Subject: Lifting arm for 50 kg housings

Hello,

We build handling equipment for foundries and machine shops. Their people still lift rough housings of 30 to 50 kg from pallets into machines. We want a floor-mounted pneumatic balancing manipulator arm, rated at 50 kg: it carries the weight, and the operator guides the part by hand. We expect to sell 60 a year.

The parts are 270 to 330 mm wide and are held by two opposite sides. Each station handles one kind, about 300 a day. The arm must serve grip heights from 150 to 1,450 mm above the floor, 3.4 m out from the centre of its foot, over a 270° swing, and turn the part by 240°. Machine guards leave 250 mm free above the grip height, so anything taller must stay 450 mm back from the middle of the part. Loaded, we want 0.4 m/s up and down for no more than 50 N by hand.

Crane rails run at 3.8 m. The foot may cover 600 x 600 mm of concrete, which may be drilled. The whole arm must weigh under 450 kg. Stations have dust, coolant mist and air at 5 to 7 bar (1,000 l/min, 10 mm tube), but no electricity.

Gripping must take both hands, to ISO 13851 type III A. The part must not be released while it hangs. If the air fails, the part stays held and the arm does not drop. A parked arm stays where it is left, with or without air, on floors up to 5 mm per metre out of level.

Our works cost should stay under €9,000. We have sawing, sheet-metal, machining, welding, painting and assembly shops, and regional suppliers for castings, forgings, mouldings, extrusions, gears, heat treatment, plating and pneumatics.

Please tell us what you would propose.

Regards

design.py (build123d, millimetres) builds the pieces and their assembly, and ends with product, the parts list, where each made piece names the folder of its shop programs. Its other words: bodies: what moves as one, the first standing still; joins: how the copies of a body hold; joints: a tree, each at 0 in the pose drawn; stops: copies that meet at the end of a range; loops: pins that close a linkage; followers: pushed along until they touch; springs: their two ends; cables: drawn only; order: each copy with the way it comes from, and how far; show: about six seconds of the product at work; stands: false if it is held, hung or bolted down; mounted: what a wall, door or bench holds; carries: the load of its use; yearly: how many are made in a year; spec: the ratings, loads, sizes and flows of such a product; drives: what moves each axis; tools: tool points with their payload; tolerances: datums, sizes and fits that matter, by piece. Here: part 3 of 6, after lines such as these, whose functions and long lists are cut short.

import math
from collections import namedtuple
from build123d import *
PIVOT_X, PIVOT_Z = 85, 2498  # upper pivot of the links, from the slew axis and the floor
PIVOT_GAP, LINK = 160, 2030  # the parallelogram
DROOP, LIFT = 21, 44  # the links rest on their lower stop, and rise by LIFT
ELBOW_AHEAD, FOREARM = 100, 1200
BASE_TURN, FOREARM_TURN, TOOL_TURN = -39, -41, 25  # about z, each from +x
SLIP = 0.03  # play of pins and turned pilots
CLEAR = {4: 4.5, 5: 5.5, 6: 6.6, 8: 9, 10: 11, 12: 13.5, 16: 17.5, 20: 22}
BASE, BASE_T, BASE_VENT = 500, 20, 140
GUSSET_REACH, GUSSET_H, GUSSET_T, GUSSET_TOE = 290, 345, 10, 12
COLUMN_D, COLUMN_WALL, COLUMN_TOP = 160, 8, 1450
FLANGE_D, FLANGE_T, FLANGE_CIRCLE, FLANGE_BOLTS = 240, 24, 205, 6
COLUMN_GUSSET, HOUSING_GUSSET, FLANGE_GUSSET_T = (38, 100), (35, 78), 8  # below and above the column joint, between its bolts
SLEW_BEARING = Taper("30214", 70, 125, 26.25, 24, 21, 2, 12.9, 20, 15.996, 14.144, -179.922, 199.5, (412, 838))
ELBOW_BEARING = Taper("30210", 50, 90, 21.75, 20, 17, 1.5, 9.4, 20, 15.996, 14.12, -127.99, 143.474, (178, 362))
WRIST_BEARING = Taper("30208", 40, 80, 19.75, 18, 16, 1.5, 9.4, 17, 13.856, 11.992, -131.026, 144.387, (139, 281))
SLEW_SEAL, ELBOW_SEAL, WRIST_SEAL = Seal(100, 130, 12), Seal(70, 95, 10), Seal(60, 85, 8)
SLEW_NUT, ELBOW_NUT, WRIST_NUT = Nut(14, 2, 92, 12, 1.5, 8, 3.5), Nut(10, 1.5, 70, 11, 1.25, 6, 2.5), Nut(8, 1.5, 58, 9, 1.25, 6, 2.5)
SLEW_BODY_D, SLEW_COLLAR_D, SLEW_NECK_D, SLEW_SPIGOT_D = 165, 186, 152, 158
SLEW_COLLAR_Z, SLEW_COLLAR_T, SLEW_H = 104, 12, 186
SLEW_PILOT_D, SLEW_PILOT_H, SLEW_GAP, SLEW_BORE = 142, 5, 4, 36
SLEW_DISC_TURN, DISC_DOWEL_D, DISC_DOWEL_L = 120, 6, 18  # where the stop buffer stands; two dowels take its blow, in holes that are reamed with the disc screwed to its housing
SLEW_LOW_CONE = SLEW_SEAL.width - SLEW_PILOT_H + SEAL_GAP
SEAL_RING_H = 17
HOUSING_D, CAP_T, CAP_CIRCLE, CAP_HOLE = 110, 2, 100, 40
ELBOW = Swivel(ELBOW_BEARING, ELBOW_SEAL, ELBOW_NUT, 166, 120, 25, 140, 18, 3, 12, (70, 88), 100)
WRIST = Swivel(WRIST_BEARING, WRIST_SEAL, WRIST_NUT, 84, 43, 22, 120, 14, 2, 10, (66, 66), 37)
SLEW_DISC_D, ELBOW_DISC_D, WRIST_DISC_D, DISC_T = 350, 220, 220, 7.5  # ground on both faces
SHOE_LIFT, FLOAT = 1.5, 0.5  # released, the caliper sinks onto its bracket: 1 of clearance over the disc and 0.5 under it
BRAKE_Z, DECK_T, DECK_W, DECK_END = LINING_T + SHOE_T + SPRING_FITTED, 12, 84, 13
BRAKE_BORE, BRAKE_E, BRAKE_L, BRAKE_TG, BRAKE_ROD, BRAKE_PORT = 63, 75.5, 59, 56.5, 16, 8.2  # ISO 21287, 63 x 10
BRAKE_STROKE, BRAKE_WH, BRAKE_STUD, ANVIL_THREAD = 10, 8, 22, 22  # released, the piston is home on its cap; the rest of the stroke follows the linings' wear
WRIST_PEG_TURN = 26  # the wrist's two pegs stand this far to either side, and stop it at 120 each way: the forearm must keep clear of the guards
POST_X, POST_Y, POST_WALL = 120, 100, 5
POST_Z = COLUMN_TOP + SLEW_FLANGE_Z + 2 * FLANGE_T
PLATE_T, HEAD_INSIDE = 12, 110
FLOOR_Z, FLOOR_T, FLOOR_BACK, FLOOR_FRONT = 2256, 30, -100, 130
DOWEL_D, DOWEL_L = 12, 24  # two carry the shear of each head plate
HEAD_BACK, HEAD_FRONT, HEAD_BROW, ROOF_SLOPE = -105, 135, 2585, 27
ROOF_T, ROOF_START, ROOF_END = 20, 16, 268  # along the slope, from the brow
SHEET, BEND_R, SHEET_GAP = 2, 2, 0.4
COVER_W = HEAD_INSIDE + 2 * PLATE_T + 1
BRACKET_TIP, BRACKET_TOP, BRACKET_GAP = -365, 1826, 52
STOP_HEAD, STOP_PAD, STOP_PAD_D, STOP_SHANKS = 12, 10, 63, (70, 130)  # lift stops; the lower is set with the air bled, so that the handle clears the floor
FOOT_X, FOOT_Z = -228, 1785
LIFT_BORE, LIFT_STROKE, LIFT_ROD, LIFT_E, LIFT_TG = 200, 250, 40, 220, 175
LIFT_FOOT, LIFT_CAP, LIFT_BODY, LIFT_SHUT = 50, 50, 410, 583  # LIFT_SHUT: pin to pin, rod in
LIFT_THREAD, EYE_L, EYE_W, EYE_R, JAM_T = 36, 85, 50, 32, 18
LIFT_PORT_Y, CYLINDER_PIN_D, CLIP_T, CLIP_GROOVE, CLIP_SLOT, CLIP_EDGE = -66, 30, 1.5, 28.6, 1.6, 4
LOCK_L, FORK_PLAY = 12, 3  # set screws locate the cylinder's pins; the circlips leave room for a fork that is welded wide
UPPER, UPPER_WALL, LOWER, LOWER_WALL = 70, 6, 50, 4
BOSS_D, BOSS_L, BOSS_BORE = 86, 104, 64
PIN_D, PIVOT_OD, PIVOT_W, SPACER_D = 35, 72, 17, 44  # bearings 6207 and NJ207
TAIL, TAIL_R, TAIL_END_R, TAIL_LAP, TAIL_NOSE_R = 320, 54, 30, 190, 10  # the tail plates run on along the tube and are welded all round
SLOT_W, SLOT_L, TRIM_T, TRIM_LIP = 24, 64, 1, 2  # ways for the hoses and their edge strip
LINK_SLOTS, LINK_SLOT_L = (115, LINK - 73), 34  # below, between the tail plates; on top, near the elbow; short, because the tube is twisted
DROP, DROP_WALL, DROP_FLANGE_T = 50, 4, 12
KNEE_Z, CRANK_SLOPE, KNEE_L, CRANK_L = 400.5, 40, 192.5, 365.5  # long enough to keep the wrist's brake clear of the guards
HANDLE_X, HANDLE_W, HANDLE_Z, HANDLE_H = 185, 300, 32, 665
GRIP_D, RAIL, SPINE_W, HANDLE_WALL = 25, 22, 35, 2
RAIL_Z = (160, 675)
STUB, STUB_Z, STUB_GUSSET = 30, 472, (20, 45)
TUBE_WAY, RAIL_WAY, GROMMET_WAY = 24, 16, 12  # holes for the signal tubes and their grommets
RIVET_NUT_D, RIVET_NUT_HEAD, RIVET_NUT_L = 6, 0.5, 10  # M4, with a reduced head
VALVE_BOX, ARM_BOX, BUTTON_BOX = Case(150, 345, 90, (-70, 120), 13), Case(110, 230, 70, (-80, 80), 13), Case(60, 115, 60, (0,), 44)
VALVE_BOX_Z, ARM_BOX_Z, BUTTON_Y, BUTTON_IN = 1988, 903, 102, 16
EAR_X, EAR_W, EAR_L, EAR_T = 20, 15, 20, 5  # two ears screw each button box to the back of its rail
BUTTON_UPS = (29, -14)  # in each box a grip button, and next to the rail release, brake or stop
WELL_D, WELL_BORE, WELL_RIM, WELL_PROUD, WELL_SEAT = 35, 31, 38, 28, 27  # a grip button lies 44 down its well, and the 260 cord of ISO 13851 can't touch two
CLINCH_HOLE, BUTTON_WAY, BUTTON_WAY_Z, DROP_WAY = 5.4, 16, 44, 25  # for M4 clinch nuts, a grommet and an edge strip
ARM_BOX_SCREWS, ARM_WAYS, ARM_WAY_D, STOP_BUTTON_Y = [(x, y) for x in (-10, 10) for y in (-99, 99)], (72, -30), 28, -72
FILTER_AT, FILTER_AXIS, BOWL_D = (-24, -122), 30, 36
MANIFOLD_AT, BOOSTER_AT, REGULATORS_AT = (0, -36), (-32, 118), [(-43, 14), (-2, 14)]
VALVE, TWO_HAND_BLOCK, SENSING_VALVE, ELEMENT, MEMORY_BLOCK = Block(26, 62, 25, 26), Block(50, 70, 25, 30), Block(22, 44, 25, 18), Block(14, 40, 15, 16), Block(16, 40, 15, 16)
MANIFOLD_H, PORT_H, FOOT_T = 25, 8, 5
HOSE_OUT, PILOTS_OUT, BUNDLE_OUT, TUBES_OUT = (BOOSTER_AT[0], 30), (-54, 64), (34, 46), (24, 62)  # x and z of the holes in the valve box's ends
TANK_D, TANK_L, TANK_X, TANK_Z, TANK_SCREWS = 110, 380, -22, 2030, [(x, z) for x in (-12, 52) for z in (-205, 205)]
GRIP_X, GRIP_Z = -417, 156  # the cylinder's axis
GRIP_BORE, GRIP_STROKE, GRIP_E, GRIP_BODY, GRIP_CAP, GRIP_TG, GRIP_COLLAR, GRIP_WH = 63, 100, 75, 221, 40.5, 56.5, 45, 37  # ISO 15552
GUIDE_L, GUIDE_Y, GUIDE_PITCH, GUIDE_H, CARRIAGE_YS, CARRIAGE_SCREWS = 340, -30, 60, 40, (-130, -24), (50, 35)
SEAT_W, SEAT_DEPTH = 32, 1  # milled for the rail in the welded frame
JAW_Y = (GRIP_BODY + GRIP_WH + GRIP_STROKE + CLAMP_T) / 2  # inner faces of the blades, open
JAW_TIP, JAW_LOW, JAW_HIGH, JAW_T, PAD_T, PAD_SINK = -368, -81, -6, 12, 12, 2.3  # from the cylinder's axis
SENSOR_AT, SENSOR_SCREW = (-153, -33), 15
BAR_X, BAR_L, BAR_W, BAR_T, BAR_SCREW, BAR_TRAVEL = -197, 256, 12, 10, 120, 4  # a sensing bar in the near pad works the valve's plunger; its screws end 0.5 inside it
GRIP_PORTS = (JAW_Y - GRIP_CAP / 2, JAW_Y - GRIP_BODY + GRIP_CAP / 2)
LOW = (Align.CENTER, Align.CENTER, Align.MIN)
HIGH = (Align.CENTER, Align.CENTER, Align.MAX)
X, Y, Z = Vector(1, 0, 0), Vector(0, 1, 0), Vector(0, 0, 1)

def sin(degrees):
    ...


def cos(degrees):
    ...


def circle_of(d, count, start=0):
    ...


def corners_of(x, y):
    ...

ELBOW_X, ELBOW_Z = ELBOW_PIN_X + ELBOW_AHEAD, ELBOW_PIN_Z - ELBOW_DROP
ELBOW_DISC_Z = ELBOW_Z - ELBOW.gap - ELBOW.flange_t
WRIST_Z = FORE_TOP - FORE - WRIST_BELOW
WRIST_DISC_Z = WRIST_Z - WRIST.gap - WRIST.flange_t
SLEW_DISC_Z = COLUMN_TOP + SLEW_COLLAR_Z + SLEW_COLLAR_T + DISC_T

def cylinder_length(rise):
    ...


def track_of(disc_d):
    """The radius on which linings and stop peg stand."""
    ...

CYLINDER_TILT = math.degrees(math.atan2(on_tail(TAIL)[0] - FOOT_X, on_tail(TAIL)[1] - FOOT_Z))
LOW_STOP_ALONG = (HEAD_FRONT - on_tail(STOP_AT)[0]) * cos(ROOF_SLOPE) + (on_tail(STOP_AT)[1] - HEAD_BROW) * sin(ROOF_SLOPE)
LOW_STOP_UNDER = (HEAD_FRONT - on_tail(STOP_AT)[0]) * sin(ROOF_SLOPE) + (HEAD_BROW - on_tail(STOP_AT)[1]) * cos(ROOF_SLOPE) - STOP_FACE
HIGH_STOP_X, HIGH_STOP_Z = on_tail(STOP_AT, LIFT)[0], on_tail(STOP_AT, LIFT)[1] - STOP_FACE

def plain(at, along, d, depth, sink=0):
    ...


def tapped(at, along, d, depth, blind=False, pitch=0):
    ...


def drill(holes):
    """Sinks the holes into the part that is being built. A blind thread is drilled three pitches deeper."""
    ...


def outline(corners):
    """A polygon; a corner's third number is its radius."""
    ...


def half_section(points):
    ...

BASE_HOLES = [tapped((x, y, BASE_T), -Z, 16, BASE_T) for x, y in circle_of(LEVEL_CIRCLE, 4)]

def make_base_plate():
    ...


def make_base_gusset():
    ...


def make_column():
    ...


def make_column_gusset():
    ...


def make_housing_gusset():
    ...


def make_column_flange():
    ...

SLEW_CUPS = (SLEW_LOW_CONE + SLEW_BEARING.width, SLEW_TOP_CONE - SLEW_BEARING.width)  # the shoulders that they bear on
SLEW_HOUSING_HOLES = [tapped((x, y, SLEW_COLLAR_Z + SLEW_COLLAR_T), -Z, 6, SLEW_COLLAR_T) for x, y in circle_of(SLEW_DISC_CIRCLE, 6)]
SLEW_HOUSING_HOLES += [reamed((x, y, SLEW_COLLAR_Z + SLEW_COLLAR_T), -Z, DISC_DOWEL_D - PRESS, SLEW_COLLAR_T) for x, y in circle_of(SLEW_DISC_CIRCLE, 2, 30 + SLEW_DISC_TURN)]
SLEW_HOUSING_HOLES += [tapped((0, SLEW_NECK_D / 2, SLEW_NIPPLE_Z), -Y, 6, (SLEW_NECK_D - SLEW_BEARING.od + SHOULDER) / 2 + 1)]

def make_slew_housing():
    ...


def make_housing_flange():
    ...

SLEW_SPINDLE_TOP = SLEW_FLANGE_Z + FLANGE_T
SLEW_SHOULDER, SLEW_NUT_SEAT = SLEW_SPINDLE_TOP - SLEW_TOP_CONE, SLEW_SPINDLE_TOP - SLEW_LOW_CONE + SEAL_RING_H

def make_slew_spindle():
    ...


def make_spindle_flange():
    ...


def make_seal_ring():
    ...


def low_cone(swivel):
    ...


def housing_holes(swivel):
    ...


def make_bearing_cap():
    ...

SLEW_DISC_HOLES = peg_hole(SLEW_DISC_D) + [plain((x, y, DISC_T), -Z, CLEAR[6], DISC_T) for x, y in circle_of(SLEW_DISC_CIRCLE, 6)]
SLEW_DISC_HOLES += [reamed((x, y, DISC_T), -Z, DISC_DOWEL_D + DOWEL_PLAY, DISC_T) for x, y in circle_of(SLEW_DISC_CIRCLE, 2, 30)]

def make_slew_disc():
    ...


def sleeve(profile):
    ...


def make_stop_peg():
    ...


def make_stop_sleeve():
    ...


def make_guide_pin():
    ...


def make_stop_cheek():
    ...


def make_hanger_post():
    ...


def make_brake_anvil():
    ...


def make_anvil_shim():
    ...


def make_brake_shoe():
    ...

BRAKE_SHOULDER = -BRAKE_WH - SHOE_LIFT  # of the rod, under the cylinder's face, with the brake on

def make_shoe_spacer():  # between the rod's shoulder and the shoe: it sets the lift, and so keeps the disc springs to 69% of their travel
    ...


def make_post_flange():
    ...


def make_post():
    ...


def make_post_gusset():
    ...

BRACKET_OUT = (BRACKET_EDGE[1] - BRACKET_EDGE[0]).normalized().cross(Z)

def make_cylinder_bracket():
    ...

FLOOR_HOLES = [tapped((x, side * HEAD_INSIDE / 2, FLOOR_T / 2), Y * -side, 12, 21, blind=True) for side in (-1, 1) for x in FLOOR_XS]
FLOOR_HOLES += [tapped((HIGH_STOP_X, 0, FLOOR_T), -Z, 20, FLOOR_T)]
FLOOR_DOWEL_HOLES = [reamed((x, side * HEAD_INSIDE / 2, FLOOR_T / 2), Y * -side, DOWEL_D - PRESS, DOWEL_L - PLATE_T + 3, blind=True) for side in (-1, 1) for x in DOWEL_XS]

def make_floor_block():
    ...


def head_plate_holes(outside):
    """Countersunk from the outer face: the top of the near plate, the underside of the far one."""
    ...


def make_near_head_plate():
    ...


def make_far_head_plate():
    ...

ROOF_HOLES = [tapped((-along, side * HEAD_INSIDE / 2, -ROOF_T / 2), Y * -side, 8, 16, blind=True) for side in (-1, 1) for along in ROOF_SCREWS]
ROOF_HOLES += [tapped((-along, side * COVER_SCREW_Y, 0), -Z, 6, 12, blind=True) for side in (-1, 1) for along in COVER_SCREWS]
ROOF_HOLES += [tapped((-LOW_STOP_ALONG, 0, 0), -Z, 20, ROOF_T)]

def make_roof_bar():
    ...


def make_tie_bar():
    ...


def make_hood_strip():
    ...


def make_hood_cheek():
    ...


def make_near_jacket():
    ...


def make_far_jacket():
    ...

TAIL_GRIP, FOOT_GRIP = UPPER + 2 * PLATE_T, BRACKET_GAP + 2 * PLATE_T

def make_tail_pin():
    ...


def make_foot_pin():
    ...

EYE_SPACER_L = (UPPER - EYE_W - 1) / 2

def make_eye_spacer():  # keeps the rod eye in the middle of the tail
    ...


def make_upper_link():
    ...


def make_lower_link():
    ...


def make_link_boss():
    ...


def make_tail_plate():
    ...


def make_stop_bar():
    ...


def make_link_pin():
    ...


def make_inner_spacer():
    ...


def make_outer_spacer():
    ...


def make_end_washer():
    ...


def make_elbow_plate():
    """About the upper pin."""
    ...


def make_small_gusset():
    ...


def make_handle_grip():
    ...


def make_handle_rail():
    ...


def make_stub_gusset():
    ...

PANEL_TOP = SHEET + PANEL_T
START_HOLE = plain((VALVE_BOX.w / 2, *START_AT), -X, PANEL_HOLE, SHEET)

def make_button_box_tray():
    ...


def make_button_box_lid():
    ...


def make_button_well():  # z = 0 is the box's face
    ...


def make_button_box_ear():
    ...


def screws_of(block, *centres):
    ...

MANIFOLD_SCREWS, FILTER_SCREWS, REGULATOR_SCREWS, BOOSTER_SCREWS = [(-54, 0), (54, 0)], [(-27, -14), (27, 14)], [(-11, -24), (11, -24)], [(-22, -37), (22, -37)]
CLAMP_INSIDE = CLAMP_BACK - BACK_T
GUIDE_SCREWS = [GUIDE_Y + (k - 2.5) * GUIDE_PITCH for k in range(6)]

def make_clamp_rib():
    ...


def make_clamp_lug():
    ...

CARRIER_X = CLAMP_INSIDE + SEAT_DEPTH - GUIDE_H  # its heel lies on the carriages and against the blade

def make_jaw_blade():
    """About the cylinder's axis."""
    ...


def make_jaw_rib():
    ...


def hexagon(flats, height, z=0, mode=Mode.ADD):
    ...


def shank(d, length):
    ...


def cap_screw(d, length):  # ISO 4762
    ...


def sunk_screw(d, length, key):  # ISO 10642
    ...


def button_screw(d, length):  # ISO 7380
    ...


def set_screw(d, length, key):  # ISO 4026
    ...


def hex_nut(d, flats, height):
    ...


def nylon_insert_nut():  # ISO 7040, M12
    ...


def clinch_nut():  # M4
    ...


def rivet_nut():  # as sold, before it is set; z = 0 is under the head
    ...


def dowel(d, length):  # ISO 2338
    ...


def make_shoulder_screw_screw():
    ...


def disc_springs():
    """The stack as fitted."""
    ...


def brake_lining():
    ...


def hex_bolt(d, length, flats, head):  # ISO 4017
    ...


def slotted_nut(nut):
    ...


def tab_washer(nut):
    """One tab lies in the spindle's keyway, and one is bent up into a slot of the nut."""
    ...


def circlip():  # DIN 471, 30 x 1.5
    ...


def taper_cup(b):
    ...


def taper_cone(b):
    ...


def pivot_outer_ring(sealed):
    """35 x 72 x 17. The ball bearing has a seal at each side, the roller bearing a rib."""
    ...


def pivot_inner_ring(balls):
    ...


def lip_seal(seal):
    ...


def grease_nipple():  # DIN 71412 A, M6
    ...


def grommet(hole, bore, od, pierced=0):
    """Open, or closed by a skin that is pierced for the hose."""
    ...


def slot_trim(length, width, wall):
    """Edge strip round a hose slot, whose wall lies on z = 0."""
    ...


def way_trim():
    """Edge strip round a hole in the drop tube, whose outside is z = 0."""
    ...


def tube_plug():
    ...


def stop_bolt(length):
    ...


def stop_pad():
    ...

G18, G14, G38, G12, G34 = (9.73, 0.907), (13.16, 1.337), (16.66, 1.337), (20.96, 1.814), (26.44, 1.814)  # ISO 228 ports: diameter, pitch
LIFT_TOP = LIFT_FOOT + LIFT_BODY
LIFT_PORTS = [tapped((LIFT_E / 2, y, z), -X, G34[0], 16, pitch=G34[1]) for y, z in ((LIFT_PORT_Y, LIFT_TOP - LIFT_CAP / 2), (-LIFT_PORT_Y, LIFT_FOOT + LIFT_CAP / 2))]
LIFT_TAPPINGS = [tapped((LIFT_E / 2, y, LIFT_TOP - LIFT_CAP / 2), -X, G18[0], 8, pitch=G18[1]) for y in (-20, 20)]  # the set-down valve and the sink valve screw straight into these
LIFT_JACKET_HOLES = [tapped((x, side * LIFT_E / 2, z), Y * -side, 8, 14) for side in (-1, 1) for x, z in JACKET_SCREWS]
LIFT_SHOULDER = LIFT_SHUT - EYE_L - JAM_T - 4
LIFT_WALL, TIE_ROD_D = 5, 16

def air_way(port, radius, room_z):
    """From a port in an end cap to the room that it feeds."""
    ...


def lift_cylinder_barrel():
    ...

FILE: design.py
def lift_cylinder_rod():
    low, high, piston = LIFT_FOOT + LIFT_CAP, LIFT_TOP - LIFT_CAP - LIFT_STROKE, LIFT_BORE / 2 - 0.1
    grooves = [p for z in (low + 8, high - 16) for p in ((piston, z), (piston - 6, z), (piston - 6, z + 8), (piston, z + 8))]
    return sleeve([(0, low), (piston, low, 1), *grooves, (piston, high, 1), (LIFT_ROD / 2, high), (LIFT_ROD / 2, LIFT_SHOULDER), (LIFT_THREAD / 2, LIFT_SHOULDER),
                   (LIFT_THREAD / 2, LIFT_SHOULDER + 66, 2), (0, LIFT_SHOULDER + 66)])


EYE_THREAD = [tapped((0, 0, -EYE_L), Z, LIFT_THREAD, 50, pitch=2)]


def rod_eye():
    with BuildPart() as eye:
        with BuildSketch(Plane.XZ):
            Circle(EYE_R)
            Rectangle(EYE_W + 4, EYE_L, align=(Align.CENTER, Align.MAX))
            Circle((CYLINDER_PIN_D + SLIP) / 2, mode=Mode.SUBTRACT)
        extrude(amount=EYE_W / 2, both=True)
        drill(EYE_THREAD)
    return eye.part


BRAKE_PORTS = [tapped((0, -BRAKE_E / 2, z), Y, G18[0], 7, pitch=G18[1]) for z in (BRAKE_PORT, BRAKE_L - BRAKE_PORT)]
BRAKE_CAP = 2 * BRAKE_PORT


def brake_cylinder_body():
    with BuildPart() as body:
        with BuildSketch():
            RectangleRounded(BRAKE_E, BRAKE_E, 6.5)
            with GridLocations(BRAKE_TG, BRAKE_TG, 2, 2):
                Circle(3.4, mode=Mode.SUBTRACT)
            with PolarLocations(BRAKE_E / 2, 3, 0, 270):
                Rectangle(8, 5.2, mode=Mode.SUBTRACT)  # sensor grooves
        extrude(amount=BRAKE_L)
        drill([plain((0, 0, 0), Z, BRAKE_ROD + 0.2, BRAKE_CAP), plain((0, 0, BRAKE_CAP), Z, BRAKE_BORE, BRAKE_L - 2 * BRAKE_CAP), *BRAKE_PORTS])
        air_way(BRAKE_PORTS[0], 18, BRAKE_CAP)
        air_way(BRAKE_PORTS[1], 18, BRAKE_L - BRAKE_CAP)
    return body.part


def brake_cylinder_rod():
    piston, tip, low, high = BRAKE_BORE / 2 - 0.1, BRAKE_SHOULDER - BRAKE_STUD, BRAKE_CAP + BRAKE_STROKE - SHOE_LIFT, BRAKE_L - BRAKE_CAP - SHOE_LIFT
    return sleeve([(0, tip), (6, tip, 0.8), (6, BRAKE_SHOULDER), (BRAKE_ROD / 2, BRAKE_SHOULDER), (BRAKE_ROD / 2, low), (piston, low), (piston, high), (0, high)])


GRIP_PORT_HOLES = [tapped((0, GRIP_E / 2, z), -Y, G38[0], 10, pitch=G38[1]) for z in (GRIP_CAP / 2 - GRIP_BODY, -GRIP_CAP / 2)]
GRIP_CAP_HOLES = [tapped((x, y, -GRIP_BODY), Z, 8, 16) for x, y in corners_of(GRIP_TG, GRIP_TG)]
GRIP_BARREL, SENSOR_SLOT_W, SENSOR_SLOT_DEPTH = GRIP_E - 3, 5.2, 3


def clamp_cylinder_body():
    with BuildPart() as body:
        with Locations((0, 0, -GRIP_CAP / 2), (0, 0, GRIP_CAP / 2 - GRIP_BODY)):
            Box(GRIP_E, GRIP_E, GRIP_CAP)
        fillet(body.edges().filter_by(Axis.Z), GRIP_E / 10)
        with BuildSketch(Plane.XY.offset(-GRIP_CAP)):
            RectangleRounded(GRIP_BARREL, GRIP_BARREL, 9)
            Circle(GRIP_BORE / 2, mode=Mode.SUBTRACT)
            with PolarLocations(GRIP_BARREL / 2, 4):
                Rectangle(2 * SENSOR_SLOT_DEPTH, SENSOR_SLOT_W, mode=Mode.SUBTRACT)
        extrude(amount=2 * GRIP_CAP - GRIP_BODY)
        Cylinder(GRIP_COLLAR / 2, 27, align=LOW)
        with Locations((0, 0, -GRIP_BODY)):
            Cylinder(GRIP_COLLAR / 2, 4, align=HIGH)
        drill([plain((0, 0, -GRIP_CAP), Z, 20.2, GRIP_CAP + 27), *GRIP_PORT_HOLES, *GRIP_CAP_HOLES])
        air_way(GRIP_PORT_HOLES[0], 20, GRIP_CAP - GRIP_BODY)
        air_way(GRIP_PORT_HOLES[1], 20, -GRIP_CAP)
    return body.part


def clamp_cylinder_rod():
    low, high, piston = GRIP_CAP - GRIP_BODY + 0.1, -GRIP_CAP - GRIP_STROKE - 0.1, GRIP_BORE / 2 - 0.1
    return sleeve([(0, low), (piston, low), (piston, high), (10, high), (10, GRIP_WH), (8, GRIP_WH), (8, GRIP_WH + 32, 1), (0, GRIP_WH + 32)])


GUIDE_RAIL_H = 22
RAIL_THREADS = [tapped((y - GUIDE_Y, 0, 0), Z, 6, 12) for y in GUIDE_SCREWS]
CARRIAGE_HOLES = [tapped((x, y, GUIDE_H), -Z, 6, 8) for x, y in corners_of(*CARRIAGE_SCREWS)]


def guide_section(play):
    w, waist, h = 11.5 + play, 8.3 + play, GUIDE_RAIL_H
    side = [(w, -play), (w, 0.45 * h), (waist, 0.58 * h), (waist, 0.68 * h), (w, 0.8 * h), (w, 0.95 * h + play), (w - 1.1, h + play)]
    return Plane.YZ * outline(side + [(-y, z) for y, z in side[::-1]])


def guide_rail():
    with BuildPart() as rail:
        extrude(guide_section(0), amount=GUIDE_L / 2, both=True)
        drill(RAIL_THREADS)
    return rail.part


def guide_carriage():
    with BuildPart() as carriage:
        with Locations((0, 0, 5.5)):
            Box(78.6, 48, GUIDE_H - 5.5, align=LOW)
            Box(104.6, 46.5, GUIDE_H - 7.2, align=LOW)
        extrude(guide_section(0.15), amount=60, both=True, mode=Mode.SUBTRACT)
        drill(CARRIAGE_HOLES)
    return carriage.part


# ================================================================ valves and fittings, as sold
Elbow = namedtuple("Elbow", "thread stud flats hex_h body axis reach tube needle")
BRAKE_ELBOW, FLOW_ELBOW, CLAMP_CHECK = Elbow(G18, 6, 13, 5, 12.8, 14, 21, 6, 0), Elbow(G38, 8, 19, 24, 17, 34, 26, 6, 22), Elbow(G38, 8, 19, 24, 20, 34, 26, 6, 19)


def push_in_elbow(e):
    """The thread points to -z, and the tube goes in from +x."""
    with BuildPart() as fitting:
        top = [(0, e.axis + e.needle), (e.body / 5, e.axis + e.needle), (e.body / 5, e.axis + e.body / 2 + 1)] if e.needle else [(0, e.axis + e.body / 2 + 1)]
        revolve(half_section([*top, (e.body / 2, e.axis + e.body / 2 + 1, 1.5), (e.body / 2, 0), *shank(e.thread[0], e.stud)]), Axis.Z)
        hexagon(e.flats, e.hex_h)
        with Locations(Plane((0, 0, e.axis), z_dir=X)):
            Cylinder(e.tube / 2 + 3, e.reach - 2.5, align=LOW)
            Cylinder(e.tube / 2 + 2, e.reach, align=LOW)
        drill([plain((0, 0, -e.stud), Z, 0.7 * e.tube, e.stud + e.axis + 1), plain((e.reach, 0, e.axis), -X, e.tube + 0.2, e.reach)])
    return fitting.part


HOLDING_AXIS, HOLDING_REACH, HOLDING_H, HOSE_D, HOSE_FITTING_L = 22, 30, 38, 14, 22
HOLDING_PORT = [tapped((HOLDING_REACH, 0, HOLDING_AXIS), -X, G12[0], 12, pitch=G12[1])]


def holding_valve():
    """The stud points to -z, and the pilot tube goes in from above."""
    with BuildPart() as valve:
        revolve(half_section([(0, HOLDING_H), (15, HOLDING_H, 1.5), (15, 0), *shank(G34[0], 14)]), Axis.Z)
        hexagon(32, 7)
        with Locations(Plane((0, 0, HOLDING_AXIS), z_dir=X)):
            Cylinder(13.5, HOLDING_REACH, align=LOW)
        push_in_ports([(0, 0, HOLDING_H)], d=8)
        drill([plain((0, 0, -14), Z, 14, 21 + HOLDING_AXIS), plain(HOLDING_PORT[0].at, -X, 13, HOLDING_REACH), *HOLDING_PORT])
    return valve.part


def hose_fitting():
    with BuildPart() as fitting:
        revolve(half_section([(0, HOSE_FITTING_L), (11, HOSE_FITTING_L, 1), (11, 0), *shank(G12[0], 9)]), Axis.Z)
        hexagon(24, 8)
        drill([plain((0, 0, -9), Z, 12, HOSE_FITTING_L), plain((0, 0, HOSE_FITTING_L), -Z, HOSE_D + 0.2, 19)])
    return fitting.part


def silencer():
    with BuildPart() as part:
        revolve(half_section([(0, 26), (8, 26), (11, 7), (11, 0), (G12[0] / 2, 0), (G12[0] / 2, -10, 1), (7.5, -10), (7.5, 7), (5, 23), (0, 23)]), Axis.Z)
        hexagon(24, 7)
        drill([plain((0, 0, 0), Z, 15, 7)])
    return part.part


def push_in_ports(places, along=Z, d=10):
    """Built-in push-in fittings."""
    for place in places:
        with Locations(Plane(place, z_dir=along)):
            Cylinder(d / 2, PORT_H, align=LOW)
            Cylinder(d / 2 - 1.9, PORT_H, align=LOW, mode=Mode.SUBTRACT)


def mounting_holes(places, height):
    drill([plain((x, y, 0), Z, CLEAR[4], height) for x, y in places])


def valve_ports(count):
    return [(x, y, VALVE.h) for y in (-14, 0, 14) for x in (-6.5, 6.5)][:count]


TWO_HAND_PORTS = [(x, y, TWO_HAND_BLOCK.h) for x, y in ((-10, -18), (10, -18), (0, 18))]  # two inlets, outlet
SENSING_PORTS = [(5, y, SENSING_VALVE.h) for y in (-9.5, 0, 9.5)]  # inlet, pilot, outlet
LOGIC_PORTS, IN_LINE_PORTS = ([(0, y, ELEMENT.h) for y in row] for row in ((-8, 0, 8), (-7.5, 7.5)))  # the last is the outlet
MEMORY_PORTS = [(x, y, MEMORY_BLOCK.h) for x, y in ((-4, -8), (4, -8), (-4, 0), (-4, 8), (4, 8))]  # load, empty, supply, set, reset
SELECTOR_PORTS, BRAKE_VALVE_PORTS = valve_ports(5), valve_ports(6)[2:]  # loaded, outlet, empty and their two pilots; supply, pilot, two outlets
MANIFOLD_PORTS = [(x, 0, MANIFOLD_H) for x in (-40, -22, -6, 8, 24, 40)]  # the first two take 10 mm tube
REGULATOR_PORTS, BOOSTER_PORTS, FILTER_PORT = [(-9, 0, 30), (9, 0, 30)], [(20, -20, 34), (20, 20, 34)], (-28, 8, 30)
BOOSTER_W = 60
BOOSTER_THREADS = [tapped((BOOSTER_W / 2, y, 14), -X, G14[0], 11, pitch=G14[1]) for y in (-8, 18)]  # supply, exhaust
BOOSTER_OUT = (0, BOOSTER_W / 2, HOSE_OUT[1] - PANEL_TOP)
FILTER_INLET = [tapped((20, 0, FILTER_AXIS), -X, G14[0], 10, pitch=G14[1])]
SHUT_OFF_L = 112

def air_valve(block, ports, d, knob=None):
    """The knob, an adjuster or a hand button, has x, diameter and height."""
    with BuildPart() as valve:
        Box(block.w, block.l, block.h, align=LOW)
        chamfer(valve.edges().filter_by(Axis.Z), 2)
        push_in_ports(ports, d=d)
        if knob:
            with Locations((knob[0], 0, block.h)):
                Cylinder(knob[1] / 2, knob[2], align=LOW)
        mounting_holes(screws_of(block, (0, 0)), block.h)
    return valve.part


def manifold():
    with BuildPart() as block:
        Box(118, 18, MANIFOLD_H, align=LOW)
        push_in_ports(MANIFOLD_PORTS[:2], d=14)
        push_in_ports(MANIFOLD_PORTS[2:])
        mounting_holes(MANIFOLD_SCREWS, MANIFOLD_H)
    return block.part


def regulator():
    with BuildPart() as unit:
        with Locations((0, -6)):
            Box(35, 47, FOOT_T, align=LOW)
        Box(35, 35, 30, align=LOW)
        with Locations(Plane((0, 17.5, 17), z_dir=Y)):
            Cylinder(12, 26, align=LOW)
            Cylinder(9, 44, align=LOW)  # the knob
        push_in_ports(REGULATOR_PORTS)
        mounting_holes(REGULATOR_SCREWS, FOOT_T)
    return unit.part


def booster():
    with BuildPart() as unit:
        with Locations((0, -7)):
            Box(BOOSTER_W, BOOSTER_W + 14, FOOT_T, align=LOW)
        Box(BOOSTER_W, BOOSTER_W, 34, align=LOW)
        Cylinder(20, 44, align=LOW)  # the diaphragm's dome
        push_in_ports(BOOSTER_PORTS)  # pilot and gauge
        push_in_ports([BOOSTER_OUT], Y, HOSE_D + 4)
        mounting_holes(BOOSTER_SCREWS, FOOT_T)
        drill(BOOSTER_THREADS)
    return unit.part


LIMIT_D, LIMIT_L, LIMIT_STUD, LIMIT_PORT = 18, 44, 9, (9, 0, 13)


def limit_valve(ported):
    """An excess-flow valve whose stud points to -z; it takes a tube in its swivelling collar, or blows off through a sintered end."""
    with BuildPart() as valve:
        revolve(half_section([(0, LIMIT_L), (LIMIT_D / 2, LIMIT_L, 1), (LIMIT_D / 2, 0), *shank(G14[0], LIMIT_STUD)]), Axis.Z)
        hexagon(19, 10, LIMIT_L / 2)
        if ported:
            with Locations(Plane((0, 0, LIMIT_PORT[2]), z_dir=X)):
                Cylinder(7, LIMIT_PORT[0], align=LOW)
            push_in_ports([LIMIT_PORT], X, 14)
        drill([plain((0, 0, -LIMIT_STUD), Z, 8, LIMIT_L)])
    return valve.part


TAPPING_W, TAPPING_H, TAPPING_STUD = 18, 26, 6
TAPPING_PORTS = [(TAPPING_W / 2, 0, z) for z in (8, 19)]  # outlet; inlet or pilot


def tapping_valve(outlet_d, hand_button=0):
    """It swivels on a hollow bolt whose stud points to -z, with its adjusting screw in the bolt's head."""
    with BuildPart() as valve:
        Box(TAPPING_W, TAPPING_W, TAPPING_H, align=LOW)
        chamfer(valve.edges().filter_by(Axis.Z), 2)
        revolve(half_section([(0, TAPPING_H + 9), (3, TAPPING_H + 9, 0.5), *shank(G18[0], TAPPING_STUD)]), Axis.Z)
        hexagon(14, 5, TAPPING_H)
        push_in_ports(TAPPING_PORTS[:1], X, outlet_d)
        push_in_ports(TAPPING_PORTS[1:], X, 8)
        if hand_button:
            with Locations(Plane((0, TAPPING_W / 2, TAPPING_H / 2), z_dir=Y)):
                Cylinder(5, hand_button, align=LOW)
        drill([plain((0, 0, -TAPPING_STUD), Z, 4, TAPPING_STUD + TAPPING_PORTS[0][2])])
    return valve.part


MAGNET_L, MAGNET_W, MAGNET_H, BRACKET_L = 30, 16, 10, 20
LOW_PORTS, SHUT_PORTS = [(BRACKET_L, 0, z) for z in (-5, 5)], [(MAGNET_L / 2, y, MAGNET_H / 2) for y in (-4, 4)]  # inlet, outlet


def low_position_valve():
    """About its tie rod; +y points at the barrel."""
    reach = math.hypot(LIFT_TG, LIFT_TG) / 2 - LIFT_BORE / 2 - LIFT_WALL
    with BuildPart() as valve:
        with BuildSketch():
            add(outline([(-TIE_ROD_D / 2, -12, 2), (BRACKET_L, -12, 2), (BRACKET_L, reach, 2), (-TIE_ROD_D / 2, reach, 2)]))
            SlotCenterPoint((-TIE_ROD_D, 0), (0, 0), TIE_ROD_D, mode=Mode.SUBTRACT)
        extrude(amount=MAGNET_L / 2, both=True)
        push_in_ports(LOW_PORTS, X, 7.6)
    return valve.part


def jaw_shut_valve():
    """On the barrel's face, with its key in the sensor slot."""
    with BuildPart() as valve:
        Box(MAGNET_L, MAGNET_W, MAGNET_H, align=LOW)
        Box(MAGNET_L, SENSOR_SLOT_W, SENSOR_SLOT_DEPTH, align=HIGH)
        push_in_ports(SHUT_PORTS, X, 7.6)
    return valve.part


def filter_regulator():
    with BuildPart() as unit:
        Box(66, 40, FOOT_T, align=LOW)
        Box(40, 40, FILTER_AXIS + 20, align=LOW)
        with Locations((*FILTER_PORT[:2], 0)):
            Box(16, 16, FILTER_PORT[2], align=LOW)
        with Locations((0, 0, FILTER_AXIS + 20)):
            Cylinder(14, 4, align=LOW)  # the gauge
        with Locations(Plane((0, 0, FILTER_AXIS), z_dir=Y)):
            Cylinder(14, 62, align=LOW)  # bonnet and knob
            Cylinder(BOWL_D / 2, 98, align=HIGH)
        push_in_ports([FILTER_PORT], d=14)
        mounting_holes(FILTER_SCREWS, FOOT_T)
        drill(FILTER_INLET)
    return unit.part


def shut_off_valve():
    """A hand slide valve on a long nipple; it vents the filter when it is shut."""
    return sleeve([(4, -9), (G14[0] / 2, -9, 0.8), (G14[0] / 2, 0), (8, 0), (8, SHUT_OFF_L - 30), (12, SHUT_OFF_L - 30, 1), (12, SHUT_OFF_L - 12, 1), (8, SHUT_OFF_L - 12), (8, SHUT_OFF_L, 0.6),
                   (5.1, SHUT_OFF_L), (5.1, SHUT_OFF_L - 20), (4, SHUT_OFF_L - 20)])


CONNECTOR_OUT, CONNECTOR_IN, CONNECTOR_WAYS = 20, 24, [(0, 0, 6)] + [(x, y, 4) for x, y in circle_of(18, 9)]  # x, y and tube


def tube_connector():
    with BuildPart() as unit:
        revolve(half_section([(0, CONNECTOR_OUT), (13, CONNECTOR_OUT, 1), (18, 8), (18, 0), *shank(30, CONNECTOR_IN)]), Axis.Z)
        drill([plain((x, y, -CONNECTOR_IN), Z, d + 0.2, CONNECTOR_IN + CONNECTOR_OUT) for x, y, d in CONNECTOR_WAYS])
    return unit.part


TANK_Y = TANK_D / 2 + 9
TANK_SOCKET = [tapped((0, TANK_Y, TANK_L / 2), -Z, G14[0], 11, pitch=G14[1])]


def receiver():
    """On its mounting frame, which lies on y = 0."""
    with BuildPart() as tank:
        with Locations((0, TANK_Y)):
            Cylinder(TANK_D / 2, TANK_L)
        fillet(tank.edges().filter_by(GeomType.CIRCLE), 30)
        with Locations((0, TANK_Y)):
            Cylinder(TANK_D / 2 - 3, TANK_L - 60, mode=Mode.SUBTRACT)
        with BuildSketch(Plane.XZ):
            Rectangle(12, TANK_L + 12)
        extrude(amount=-11)
        with BuildSketch(Plane.XZ):
            with Locations(*[((TANK_SCREWS[0][0] + TANK_SCREWS[-1][0]) / 2, z) for _, z in TANK_SCREWS[:2]]):
                Rectangle(82, 20)
            with Locations(*TANK_SCREWS):
                Circle(CLEAR[5] / 2, mode=Mode.SUBTRACT)
        extrude(amount=-FOOT_T)
        push_in_ports([(0, TANK_Y, -TANK_L / 2)], -Z)
        drill([plain((0, TANK_Y, -TANK_L / 2), Z, 6, TANK_L), *TANK_SOCKET])
    return tank.part


def safety_valve():
    with BuildPart() as valve:
        revolve(half_section([(0, 38), (5, 38, 1), (5, 31), (7.5, 31, 1), (7.5, 0), *shank(G14[0], 9)]), Axis.Z)
        hexagon(17, 7)
        drill([plain((0, 0, -9), Z, 6, 18), plain((-7.5, 0, 16), X, 4, 15)])
    return valve.part


BUTTON_THREAD = [tapped((0, 0, SHEET), Z, 22, 14, pitch=1)]
REAR_PORTS, SIDE_PORTS = [(x, 0, SHEET + 28) for x in (-6, 6)], [(0, -15, SHEET + 14 + dz) for dz in (-4.5, 4.5)]
SHROUDED = [(0, -11), (11, -11, 0.8), (11, -9), (15.5, -9), (15.5, -22), (17.5, -22, 0.8), (17.5, 0)]  # the button lies 11 down in its collar
MUSHROOM = [(0, -32), (14, -32), (20, -27), (20, -22), (9, -22), (9, -9), (14.5, -9, 1), (14.5, 0)]
PLAIN_HUB = [(0, -11), (11, -11, 0.8), (11, -9), (14.5, -9, 1), (14.5, 0)]


def button_head(top, wing=0):
    """22 mm operator; the panel's outer face is z = 0, and the button points to -z."""
    with BuildPart() as head:
        revolve(half_section([*top, (11, 0), (11, 14, 0.6), (0, 14)]), Axis.Z)
        if wing:
            Box(6, 20, wing, align=HIGH)
    return head.part


def button_valve(ports, along):
    with BuildPart() as valve:
        with Locations((0, 0, SHEET)):
            Box(30, 30, 28, align=LOW)
        push_in_ports(ports, along, 8)
        drill(BUTTON_THREAD)
    return valve.part


SENSOR_H, SENSOR_PORTS, PLUNGER_D = 16, [(22, dy, 12) for dy in (-4.5, 4.5)], 8


def part_sensor():
    with BuildPart() as valve:
        Box(44, 22, SENSOR_H, align=LOW)
        push_in_ports(SENSOR_PORTS, X, 7.6)
        drill([plain((0, 0, 0), Z, PLUNGER_D + 0.1, 8 + BAR_TRAVEL)])
        mounting_holes([(dx, 0) for dx in (-SENSOR_SCREW, SENSOR_SCREW)], SENSOR_H)
    return valve.part


def sensor_plunger():
    """The valve's spring holds it, and the sensing bar, out."""
    return sleeve([(0, -JAW_T - BAR_TRAVEL), (PLUNGER_D / 2, -JAW_T - BAR_TRAVEL, 1), (PLUNGER_D / 2, 7.5), (0, 7.5)])


# ================================================================ where things stand
def at(point, z, x=None):
    return Plane(tuple(point), x_dir=x, z_dir=z).location


def upright(x, y, z):
    """A plate that stands in the x-z plane, its thickness from y toward -y."""
    return Pos(x, y, z) * Rot(90, 0, 0)


def seats(frame, holes, grip=0):
    """Where the screws of these holes bear, with grip between head and hole."""
    return [frame * at(Vector(h.at) - Vector(h.along) * grip, -Vector(h.along)) for h in holes]


def behind(frame, holes):
    """Where the nuts of these holes sit."""
    return [frame * at(Vector(h.at) + Vector(h.along) * h.depth, h.along) for h in holes]


def over(frame, places, z, way=Z):
    return [frame * at((x, y, z), way) for x, y in places]


BASE_AT = Rot(0, 0, BASE_TURN)
SLEW_AT = BASE_AT * Pos(0, 0, COLUMN_TOP)
SLEW_SPINDLE_AT = at((0, 0, COLUMN_TOP + SLEW_SPINDLE_TOP), -Z, X)
POST_AT = Pos(0, 0, POST_Z)
FLOOR_AT = Pos(0, 0, FLOOR_Z)
ROOF_AT = Pos(HEAD_FRONT, 0, HEAD_BROW) * Rot(0, ROOF_SLOPE, 0)
HEAD_PLATES_AT = [upright(PIVOT_X, y, PIVOT_Z) for y in (-HEAD_INSIDE / 2, HEAD_INSIDE / 2 + PLATE_T)]
STOPS_AT = [ROOF_AT * at((-LOW_STOP_ALONG, 0, STOP_HEAD + STOP_PAD - LOW_STOP_UNDER), -Z), Pos(HIGH_STOP_X, 0, HIGH_STOP_Z - STOP_HEAD - STOP_PAD)]
CYLINDER_AT = Pos(FOOT_X, 0, FOOT_Z) * Rot(0, CYLINDER_TILT, 0)
ROD_AT = CYLINDER_AT * Pos(0, 0, cylinder_length(0) - LIFT_SHUT)
HOLDING_VALVES_AT = [CYLINDER_AT * at(port.at, X, outlet) for port, outlet in zip(LIFT_PORTS, ((0, -sin(40), cos(40)), Z))]  # rod side, cap side
HOSE_FITTING_AT, SILENCER_AT = (seats(valve_at, HOLDING_PORT)[0] for valve_at in HOLDING_VALVES_AT)
SET_DOWN_AT, SINK_AT = (CYLINDER_AT * at(port.at, X, -Z) for port in LIFT_TAPPINGS)
LOW_PISTON = (LIFT_FOOT + LIFT_TOP - LIFT_STROKE) / 2 + cylinder_length(0) - LIFT_SHUT  # the middle of the piston, with the arm on its lower stop
LOW_POSITION_AT = CYLINDER_AT * at((LIFT_TG / 2, -LIFT_TG / 2, LOW_PISTON), Z, (1, 1, 0))
UPPER_AT, LOWER_AT = (Pos(PIVOT_X, 0, z) * Rot(0, DROOP, 0) for z in (PIVOT_Z, PIVOT_Z - PIVOT_GAP))
PIVOTS_AT = [link * at((x, 0, 0), -Y, X) for link in (UPPER_AT, LOWER_AT) for x in (0, LINK)]  # head, elbow, head, elbow
BOTH_ENDS = (Pos(), Rot(180, 0, 0))  # near, far
PIVOT_ENDS = [pivot * side for pivot in PIVOTS_AT for side in BOTH_ENDS]
CYLINDER_PINS_AT = [UPPER_AT * at((-TAIL, 0, 0), -Y, X), upright(FOOT_X, 0, FOOT_Z)]
LOCKS_AT = [pin * at(outward * ((CYLINDER_PIN_D - SLIP) / 2 + LOCK_L) + Z * side * (fork - PLATE_T) / 2, outward)
            for pin, fork, outward in zip(CYLINDER_PINS_AT, (TAIL_GRIP, FOOT_GRIP), (-X, BRACKET_OUT)) for side in (1, -1)]
ELBOW_AT = Pos(ELBOW_X, 0, ELBOW_Z)
FORE_AT = Pos(ELBOW_X, 0, 0) * Rot(0, 0, FOREARM_TURN)
WRIST_AT = FORE_AT * Pos(FOREARM, 0, WRIST_Z) * Rot(0, 0, 90)
TOOL_AT = Pos(WRIST_AT.position.X, WRIST_AT.position.Y, 0) * Rot(0, 0, TOOL_TURN)
ELBOW_SPINDLE_AT, WRIST_SPINDLE_AT = FORE_AT * Pos(0, 0, ELBOW_DISC_Z), TOOL_AT * Pos(0, 0, WRIST_DISC_Z)
DISCS_AT = [BASE_AT * Rot(0, 0, SLEW_DISC_TURN) * Pos(0, 0, SLEW_DISC_Z - DISC_T), ELBOW_SPINDLE_AT * Rot(0, 0, 180) * Pos(0, 0, -DISC_T), WRIST_SPINDLE_AT * Pos(0, 0, -DISC_T)]
PEGS_AT = [disc * Rot(0, 0, turn) * Pos(track_of(d), 0, DISC_T)
           for disc, d, turn in zip(DISCS_AT + DISCS_AT[2:], (SLEW_DISC_D, ELBOW_DISC_D, WRIST_DISC_D, WRIST_DISC_D), (0, 0, -WRIST_PEG_TURN, WRIST_PEG_TURN))]
BRAKES_AT = [Rot(0, 0, 180) * Pos(track_of(SLEW_DISC_D), 0, SLEW_DISC_Z), Pos(ELBOW_X + track_of(ELBOW_DISC_D), 0, ELBOW_DISC_Z), FORE_AT * Pos(FOREARM + track_of(WRIST_DISC_D), 0, WRIST_DISC_Z)]
BRAKE_CYLINDERS_AT = [brake * Pos(0, 0, BRAKE_Z) for brake in BRAKES_AT]
BRAKE_ELBOWS_AT = [body * at(port.at, -Y, (sin(lean), 0, cos(lean))) for body in BRAKE_CYLINDERS_AT for port, lean in zip(BRAKE_PORTS, (40, 0))]
CAPS_AT = [ELBOW_AT * Pos(0, 0, ELBOW.height), WRIST_AT * Pos(0, 0, WRIST.height)]
CRANK_WAY, CRANK_UNDER = Vector(-cos(CRANK_SLOPE), 0, -sin(CRANK_SLOPE)), Vector(sin(CRANK_SLOPE), 0, -cos(CRANK_SLOPE))
SHANK_AT = TOOL_AT * at((0, 0, KNEE_Z), CRANK_UNDER, CRANK_WAY)
HANDLE_PLATE_AT = TOOL_AT * at((DROP / 2, 0, STUB_Z), X, Y)
VALVE_BOX_AT, ARM_BOX_AT = upright(0, -POST_Y / 2, VALVE_BOX_Z), TOOL_AT * at((DROP / 2, 0, ARM_BOX_Z), X, Y)
VALVE_PANEL_AT, ARM_PANEL_AT = VALVE_BOX_AT * Pos(0, 0, PANEL_TOP), ARM_BOX_AT * Pos(0, 0, PANEL_TOP)
SHUT_OFF_AT = VALVE_PANEL_AT * Pos(*FILTER_AT) * at(FILTER_INLET[0].at, X)
LIMITS_AT = [VALVE_PANEL_AT * Pos(*BOOSTER_AT) * at(port.at, X, Z) for port in BOOSTER_THREADS]  # rise, fall
START_ON = VALVE_BOX_AT * at(START_HOLE.at, -X, -Z)
CONNECTOR_AT = VALVE_BOX_AT * at((BUNDLE_OUT[0], VALVE_BOX.h / 2, BUNDLE_OUT[1]), Y, X)
TANK_AT = Pos(TANK_X, POST_Y / 2, TANK_Z)
BUTTON_PLACES = [(side, up) for up in (1, -1) for side in (-1, 1)]  # high near, high far, low near, low far
BUTTON_BOXES_AT = [TOOL_AT * at((HANDLE_X + BUTTON_IN, side * BUTTON_Y, RAIL_Z[up > 0] + up * (RAIL + BUTTON_BOX.h) / 2), -X, Y * -up) for side, up in BUTTON_PLACES]
WELLS_AT, SECONDS_AT = ([box * Pos(0, y) for box in BUTTON_BOXES_AT] for y in BUTTON_UPS)  # the second buttons: release, brake, release, stop
GRIPS_AT, STOP_BUTTONS_AT = [well * Pos(0, 0, WELL_SEAT) for well in WELLS_AT], [ARM_BOX_AT * at((0, STOP_BUTTON_Y, ARM_BOX.d), -Z, Y), SECONDS_AT[3]]
RAIL_MIDDLE, RAIL_BACK = -(BUTTON_BOX.h + RAIL) / 2, BUTTON_IN + RAIL / 2  # y and z of a button box's rail
EARS_AT = [box * at((x, -BUTTON_BOX.h / 2, RAIL_BACK + RIVET_NUT_HEAD), Z, -Y) for box in BUTTON_BOXES_AT for x in (-EAR_X, EAR_X)]
BOXES = [(VALVE_BOX_AT, VALVE_BOX), (ARM_BOX_AT, ARM_BOX), *((box, BUTTON_BOX) for box in BUTTON_BOXES_AT)]
GUIDE_AT = TOOL_AT * at((CLAMP_INSIDE + SEAT_DEPTH, GUIDE_Y, GRIP_Z), -X, Y)
CARRIAGES_AT = [GUIDE_AT * Pos(y - GUIDE_Y, 0, 0) for y in CARRIAGE_YS]
CARRIER_AT = TOOL_AT * Pos(CARRIER_X, -JAW_Y, GRIP_Z) * Rot(0, 0, 90)
FLOW_TURNS = (-62, -105)


def across_clamp(y):
    return TOOL_AT * upright(GRIP_X, y, GRIP_Z)


GRIP_AT = across_clamp(JAW_Y - GRIP_BODY)
JAW_SHUT_AT = GRIP_AT * at((0, GRIP_BARREL / 2, -(GRIP_BODY + GRIP_STROKE) / 2), Y, Z)
FLOW_ELBOWS_AT = [TOOL_AT * Pos(GRIP_X, y, GRIP_Z + GRIP_E / 2) * Rot(0, 0, turn) for y, turn in zip(GRIP_PORTS, FLOW_TURNS)]
SENSOR_ON = across_clamp(-JAW_Y - JAW_T) * Pos(*SENSOR_AT)

if __name__ == "__main__":
    base_gusset, post_gusset, bracket, cheek = make_base_gusset(), make_post_gusset(), make_cylinder_bracket(), make_hood_cheek()
    boss, tail_plate, link_pin, elbow_plate = make_link_boss(), make_tail_plate(), make_link_pin(), make_elbow_plate()
    inner_spacer, outer_spacer, end_washer, small_gusset = make_inner_spacer(), make_outer_spacer(), make_end_washer(), make_small_gusset()
    anvil, shoe, lining, stop_sleeve, hanger = make_brake_anvil(), make_brake_shoe(), brake_lining(), make_stop_sleeve(), make_hanger_post()
    shim, stop_peg, stop_cheek, eye_spacer, plate_dowel, sheet_nut = make_anvil_shim(), make_stop_peg(), make_stop_cheek(), make_eye_spacer(), dowel(DOWEL_D, DOWEL_L), clinch_nut()
    column_gusset, housing_gusset, stop_bar, guide_pin, clamp_rib = make_column_gusset(), make_housing_gusset(), make_stop_bar(), make_guide_pin(), make_clamp_rib()
    disc_dowel, brake_spring, carriage, bar_screw, lift_valve = dowel(DISC_DOWEL_D, DISC_DOWEL_L), disc_springs(), guide_carriage(), make_shoulder_screw_screw(), holding_valve()
    cap, grip, rail, stub_gusset = make_bearing_cap(), make_handle_grip(), make_handle_rail(), make_stub_gusset()
    well, ear, shoe_spacer, rail_nut, lock_nut, rail_grommet = make_button_well(), make_button_box_ear(), make_shoe_spacer(), rivet_nut(), nylon_insert_nut(), grommet(GROMMET_WAY, 9, 16)
    button_tray, button_lid, lug, blade, rib = make_button_box_tray(), make_button_box_lid(), make_clamp_lug(), make_jaw_blade(), make_jaw_rib()
    slew_cup, elbow_cup, wrist_cup = (taper_cup(b) for b in (SLEW_BEARING, ELBOW_BEARING, WRIST_BEARING))
    slew_cone, elbow_cone, wrist_cone = (taper_cone(b) for b in (SLEW_BEARING, ELBOW_BEARING, WRIST_BEARING))
    roller_outer, roller_inner, ball_outer, ball_inner = pivot_outer_ring(False), pivot_inner_ring(False), pivot_outer_ring(True), pivot_inner_ring(True)
    slew_seal, nipple, clip, plug, pad, drop_trim = lip_seal(SLEW_SEAL), grease_nipple(), circlip(), tube_plug(), stop_pad(), way_trim()
    cap_grommet, box_grommet, button_grommet, link_trim = grommet(CAP_HOLE, 32, 46, 19), grommet(25, 19, 31), grommet(BUTTON_WAY, 12, 21), slot_trim(LINK_SLOT_L, SLOT_W, UPPER_WALL)
    brake_body, brake_rod, brake_elbow = brake_cylinder_body(), brake_cylinder_rod(), push_in_elbow(BRAKE_ELBOW)
    button, shrouded, mushroom, rear_block, side_block = button_head(PLAIN_HUB), button_head(SHROUDED), button_head(MUSHROOM), button_valve(REAR_PORTS, Z), button_valve(SIDE_PORTS, -Y)
    pressure_regulator, sensing_valve, logic_element = regulator(), air_valve(SENSING_VALVE, SENSING_PORTS, 9, (-6, 8, 4)), air_valve(ELEMENT, LOGIC_PORTS, 7.6)
    flange_bolt, flange_nut, stop_nut, leveller = hex_bolt(16, 65, 24, 10), hex_nut(16, 24, 14.8), hex_nut(20, 30, 10), set_screw(16, 20, 8)
    caps = {size: cap_screw(*size) for size in ((4, 10), (4, 12), (4, 16), (4, 20), (4, 25), (4, 30), (5, 10), (5, 14), (6, 20), (6, 70), (6, 80), (8, 25), (8, 40), (8, 70),
                                                (10, 20), (10, 25), (10, 30), (12, 30), (12, 40), (12, 70), (12, 80))}
    buttons = {size: button_screw(*size) for size in ((4, 8), (5, 10), (6, 12), (6, 25), (8, 12))}
    plate_screw, pad_screw, lock_screw = sunk_screw(8, 25, 5), sunk_screw(5, 20, 3), set_screw(6, LOCK_L, 3)

    def back_to_back(frame, low, high):
        return [frame * at((0, 0, low), -Z), frame * Pos(0, 0, high)]

    slew_bearings = back_to_back(SLEW_AT, *SLEW_CUPS)
    elbow_bearings = back_to_back(ELBOW_AT, low_cone(ELBOW) + ELBOW_BEARING.width, ELBOW.top_cup)
    wrist_bearings = back_to_back(WRIST_AT, low_cone(WRIST) + WRIST_BEARING.width, WRIST.top_cup)
    pivot_bearings = [end * Pos(0, 0, BOSS_L / 2 - PIVOT_W) for end in PIVOT_ENDS]
    column_bolts, head_bolts = (circle_of(FLANGE_CIRCLE, FLANGE_BOLTS, start) for start in (30, 0))

    assembly = Compound(children=[
        BASE_AT * make_base_plate(),  # Base plate-1
        BASE_AT * Pos(0, 0, BASE_T) * make_column(),  # Column-1
        *[BASE_AT * Rot(0, 0, 45 + 90 * k) * upright(COLUMN_D / 2, GUSSET_T / 2, BASE_T) * base_gusset for k in range(4)],  # Base gusset
        SLEW_AT * Pos(0, 0, -FLANGE_T) * make_column_flange(),  # Column flange-1
        *[SLEW_AT * Rot(0, 0, 360 * k / FLANGE_BOLTS) * at((COLUMN_D / 2, -FLANGE_GUSSET_T / 2, -FLANGE_T), Y, X) * column_gusset for k in range(FLANGE_BOLTS)],  # Column gusset
        *[place * leveller for place in seats(BASE_AT, BASE_HOLES)],  # Levelling screw
        SLEW_AT * make_slew_housing(),  # Slew housing-1
        SLEW_AT * make_housing_flange(),  # Housing flange-1
        *[SLEW_AT * Rot(0, 0, 360 * k / FLANGE_BOLTS) * upright(SLEW_BODY_D / 2, FLANGE_GUSSET_T / 2, FLANGE_T) * housing_gusset for k in range(FLANGE_BOLTS)],  # Housing gusset
        *[place * slew_cup for place in slew_bearings],  # Slew bearing outer ring
        *[place * slew_cone for place in slew_bearings],  # Slew bearing inner ring
        *[SLEW_AT * at((0, 0, z), way) * slew_seal for z, way in ((-SLEW_PILOT_H, Z), (SLEW_H, -Z))],  # Slew seal
        SLEW_SPINDLE_AT * make_slew_spindle(),  # Slew spindle-1
        SLEW_SPINDLE_AT * make_spindle_flange(),  # Spindle flange-1
        Pos(0, 0, COLUMN_TOP + SLEW_LOW_CONE - SEAL_RING_H) * make_seal_ring(),  # Seal ring-1
        SLEW_SPINDLE_AT * Pos(0, 0, SLEW_NUT_SEAT) * tab_washer(SLEW_NUT),  # Slew tab washer-1
        SLEW_SPINDLE_AT * Pos(0, 0, SLEW_NUT_SEAT + SLEW_NUT.washer) * slotted_nut(SLEW_NUT),  # Slew locknut-1
        DISCS_AT[0] * make_slew_disc(),  # Slew disc-1
        *[place * caps[6, 20] for place in seats(DISCS_AT[0], SLEW_DISC_HOLES[1:7])],  # Disc screw
        *[place * Pos(0, 0, -DISC_DOWEL_L) * disc_dowel for place in seats(DISCS_AT[0], SLEW_DISC_HOLES[7:])],  # Disc dowel
        *[place * flange_bolt for place in over(SLEW_AT, column_bolts, FLANGE_T) + over(POST_AT, head_bolts, 0)],  # Flange bolt

        *[place * flange_nut for place in over(SLEW_AT, column_bolts, -FLANGE_T, -Z) + over(POST_AT, head_bolts, -2 * FLANGE_T, -Z)],  # Flange nut
        *[place * nipple for place in seats(SLEW_AT, SLEW_HOUSING_HOLES[-1:]) + seats(ELBOW_AT, housing_holes(ELBOW)[-1:]) + seats(WRIST_AT, housing_holes(WRIST)[-1:])],  # Grease nipple

        at((0, 0, POST_Z), -Z, X) * make_post_flange(),  # Post flange-1
        POST_AT * make_post(),  # Post-1
        *[upright(POST_X / 2, y, POST_Z) * post_gusset for y in (-BRACKET_GAP / 2, BRACKET_GAP / 2 + PLATE_T)],  # Post gusset
        *[Rot(0, 0, turn) * upright(POST_Y / 2, PLATE_T / 2, POST_Z) * post_gusset for turn in (-90, 90)],  # Post gusset
        *[upright(FOOT_X, y, FOOT_Z) * bracket for y in (-BRACKET_GAP / 2, BRACKET_GAP / 2 + PLATE_T)],  # Cylinder bracket
        FLOOR_AT * make_floor_block(),  # Floor block-1
        HEAD_PLATES_AT[0] * make_near_head_plate(),  # Near head plate-1
        HEAD_PLATES_AT[1] * make_far_head_plate(),  # Far head plate-1
        *[place * caps[12, 30] for place in seats(FLOOR_AT, FLOOR_HOLES[:-1], PLATE_T)],  # Floor screw
        *[place * Pos(0, 0, PLATE_T - DOWEL_L) * plate_dowel for place in seats(FLOOR_AT, FLOOR_DOWEL_HOLES)],  # Plate dowel
        ROOF_AT * make_roof_bar(),  # Roof bar-1
        upright(PIVOT_X, 0, PIVOT_Z - PIVOT_GAP / 2) * make_tie_bar(),  # Tie bar-1
        *[place * plate_screw for plate, face in zip(HEAD_PLATES_AT, (1, -1)) for place in seats(plate, head_plate_holes(face))],  # Head plate screw
        STOPS_AT[0] * stop_bolt(STOP_SHANKS[0]),  # Lower stop bolt-1
        STOPS_AT[0] * pad,  # Lower stop pad-1
        STOPS_AT[1] * stop_bolt(STOP_SHANKS[1]),  # Upper stop bolt-1
        STOPS_AT[1] * pad,  # Upper stop pad-1
        *[place * stop_nut for place in (ROOF_AT * at((-LOW_STOP_ALONG, 0, -ROOF_T), -Z), FLOOR_AT * Pos(HIGH_STOP_X, 0, FLOOR_T))],  # Stop nut
        upright(PIVOT_X, 0, PIVOT_Z) * make_hood_strip(),  # Hood strip-1
        *[upright(PIVOT_X, y, PIVOT_Z) * cheek for y in (-COVER_W / 2, COVER_W / 2 + SHEET)],  # Hood cheek
        *[place * buttons[6, 12] for place in seats(ROOF_AT, ROOF_HOLES[6:10], SHEET)],  # Hood screw

        CYLINDER_AT * lift_cylinder_barrel(),  # Lift cylinder barrel-1
        ROD_AT * lift_cylinder_rod(),  # Lift cylinder rod-1
        ROD_AT * Pos(0, 0, LIFT_SHUT) * rod_eye(),  # Rod eye-1
        ROD_AT * Pos(0, 0, LIFT_SHUT - EYE_L - JAM_T) * hex_nut(LIFT_THREAD, 55, JAM_T),  # Rod jam nut-1
        *[place * lift_valve for place in HOLDING_VALVES_AT],  # Holding valve
        HOSE_FITTING_AT * hose_fitting(),  # Hose fitting-1
        SET_DOWN_AT * tapping_valve(8),  # Set down valve-1
        SINK_AT * tapping_valve(10, hand_button=6),  # Sink valve-1
        LOW_POSITION_AT * low_position_valve(),  # Low position valve-1
        SILENCER_AT * silencer(),  # Silencer-1
        CYLINDER_AT * make_near_jacket(),  # Near jacket-1
        CYLINDER_AT * make_far_jacket(),  # Far jacket-1
        *[place * buttons[8, 12] for place in seats(CYLINDER_AT, LIFT_JACKET_HOLES, SHEET)],  # Jacket screw
        CYLINDER_PINS_AT[0] * make_tail_pin(),  # Tail pin-1
        *[CYLINDER_PINS_AT[0] * side * Pos(0, 0, UPPER / 2 - EYE_SPACER_L) * eye_spacer for side in BOTH_ENDS],  # Eye spacer
        CYLINDER_PINS_AT[1] * make_foot_pin(),  # Foot pin-1
        *[place * lock_screw for place in LOCKS_AT],  # Pin lock screw
        *[CYLINDER_PINS_AT[0] * side * Pos(0, 0, (TAIL_GRIP + FORK_PLAY) / 2 + 0.05) * clip for side in BOTH_ENDS],  # Tail circlip
        *[CYLINDER_PINS_AT[1] * side * Pos(0, 0, (FOOT_GRIP + FORK_PLAY) / 2 + 0.05) * clip for side in BOTH_ENDS],  # Foot circlip

        UPPER_AT * make_upper_link(),  # Upper link-1
        *[UPPER_AT * Pos(x, 0, z) * link_trim for x, z in zip(LINK_SLOTS, (-UPPER / 2, UPPER / 2 - UPPER_WALL))],  # Link slot trim
        LOWER_AT * make_lower_link(),  # Lower link-1
        *[pivot * boss for pivot in PIVOTS_AT],  # Link boss
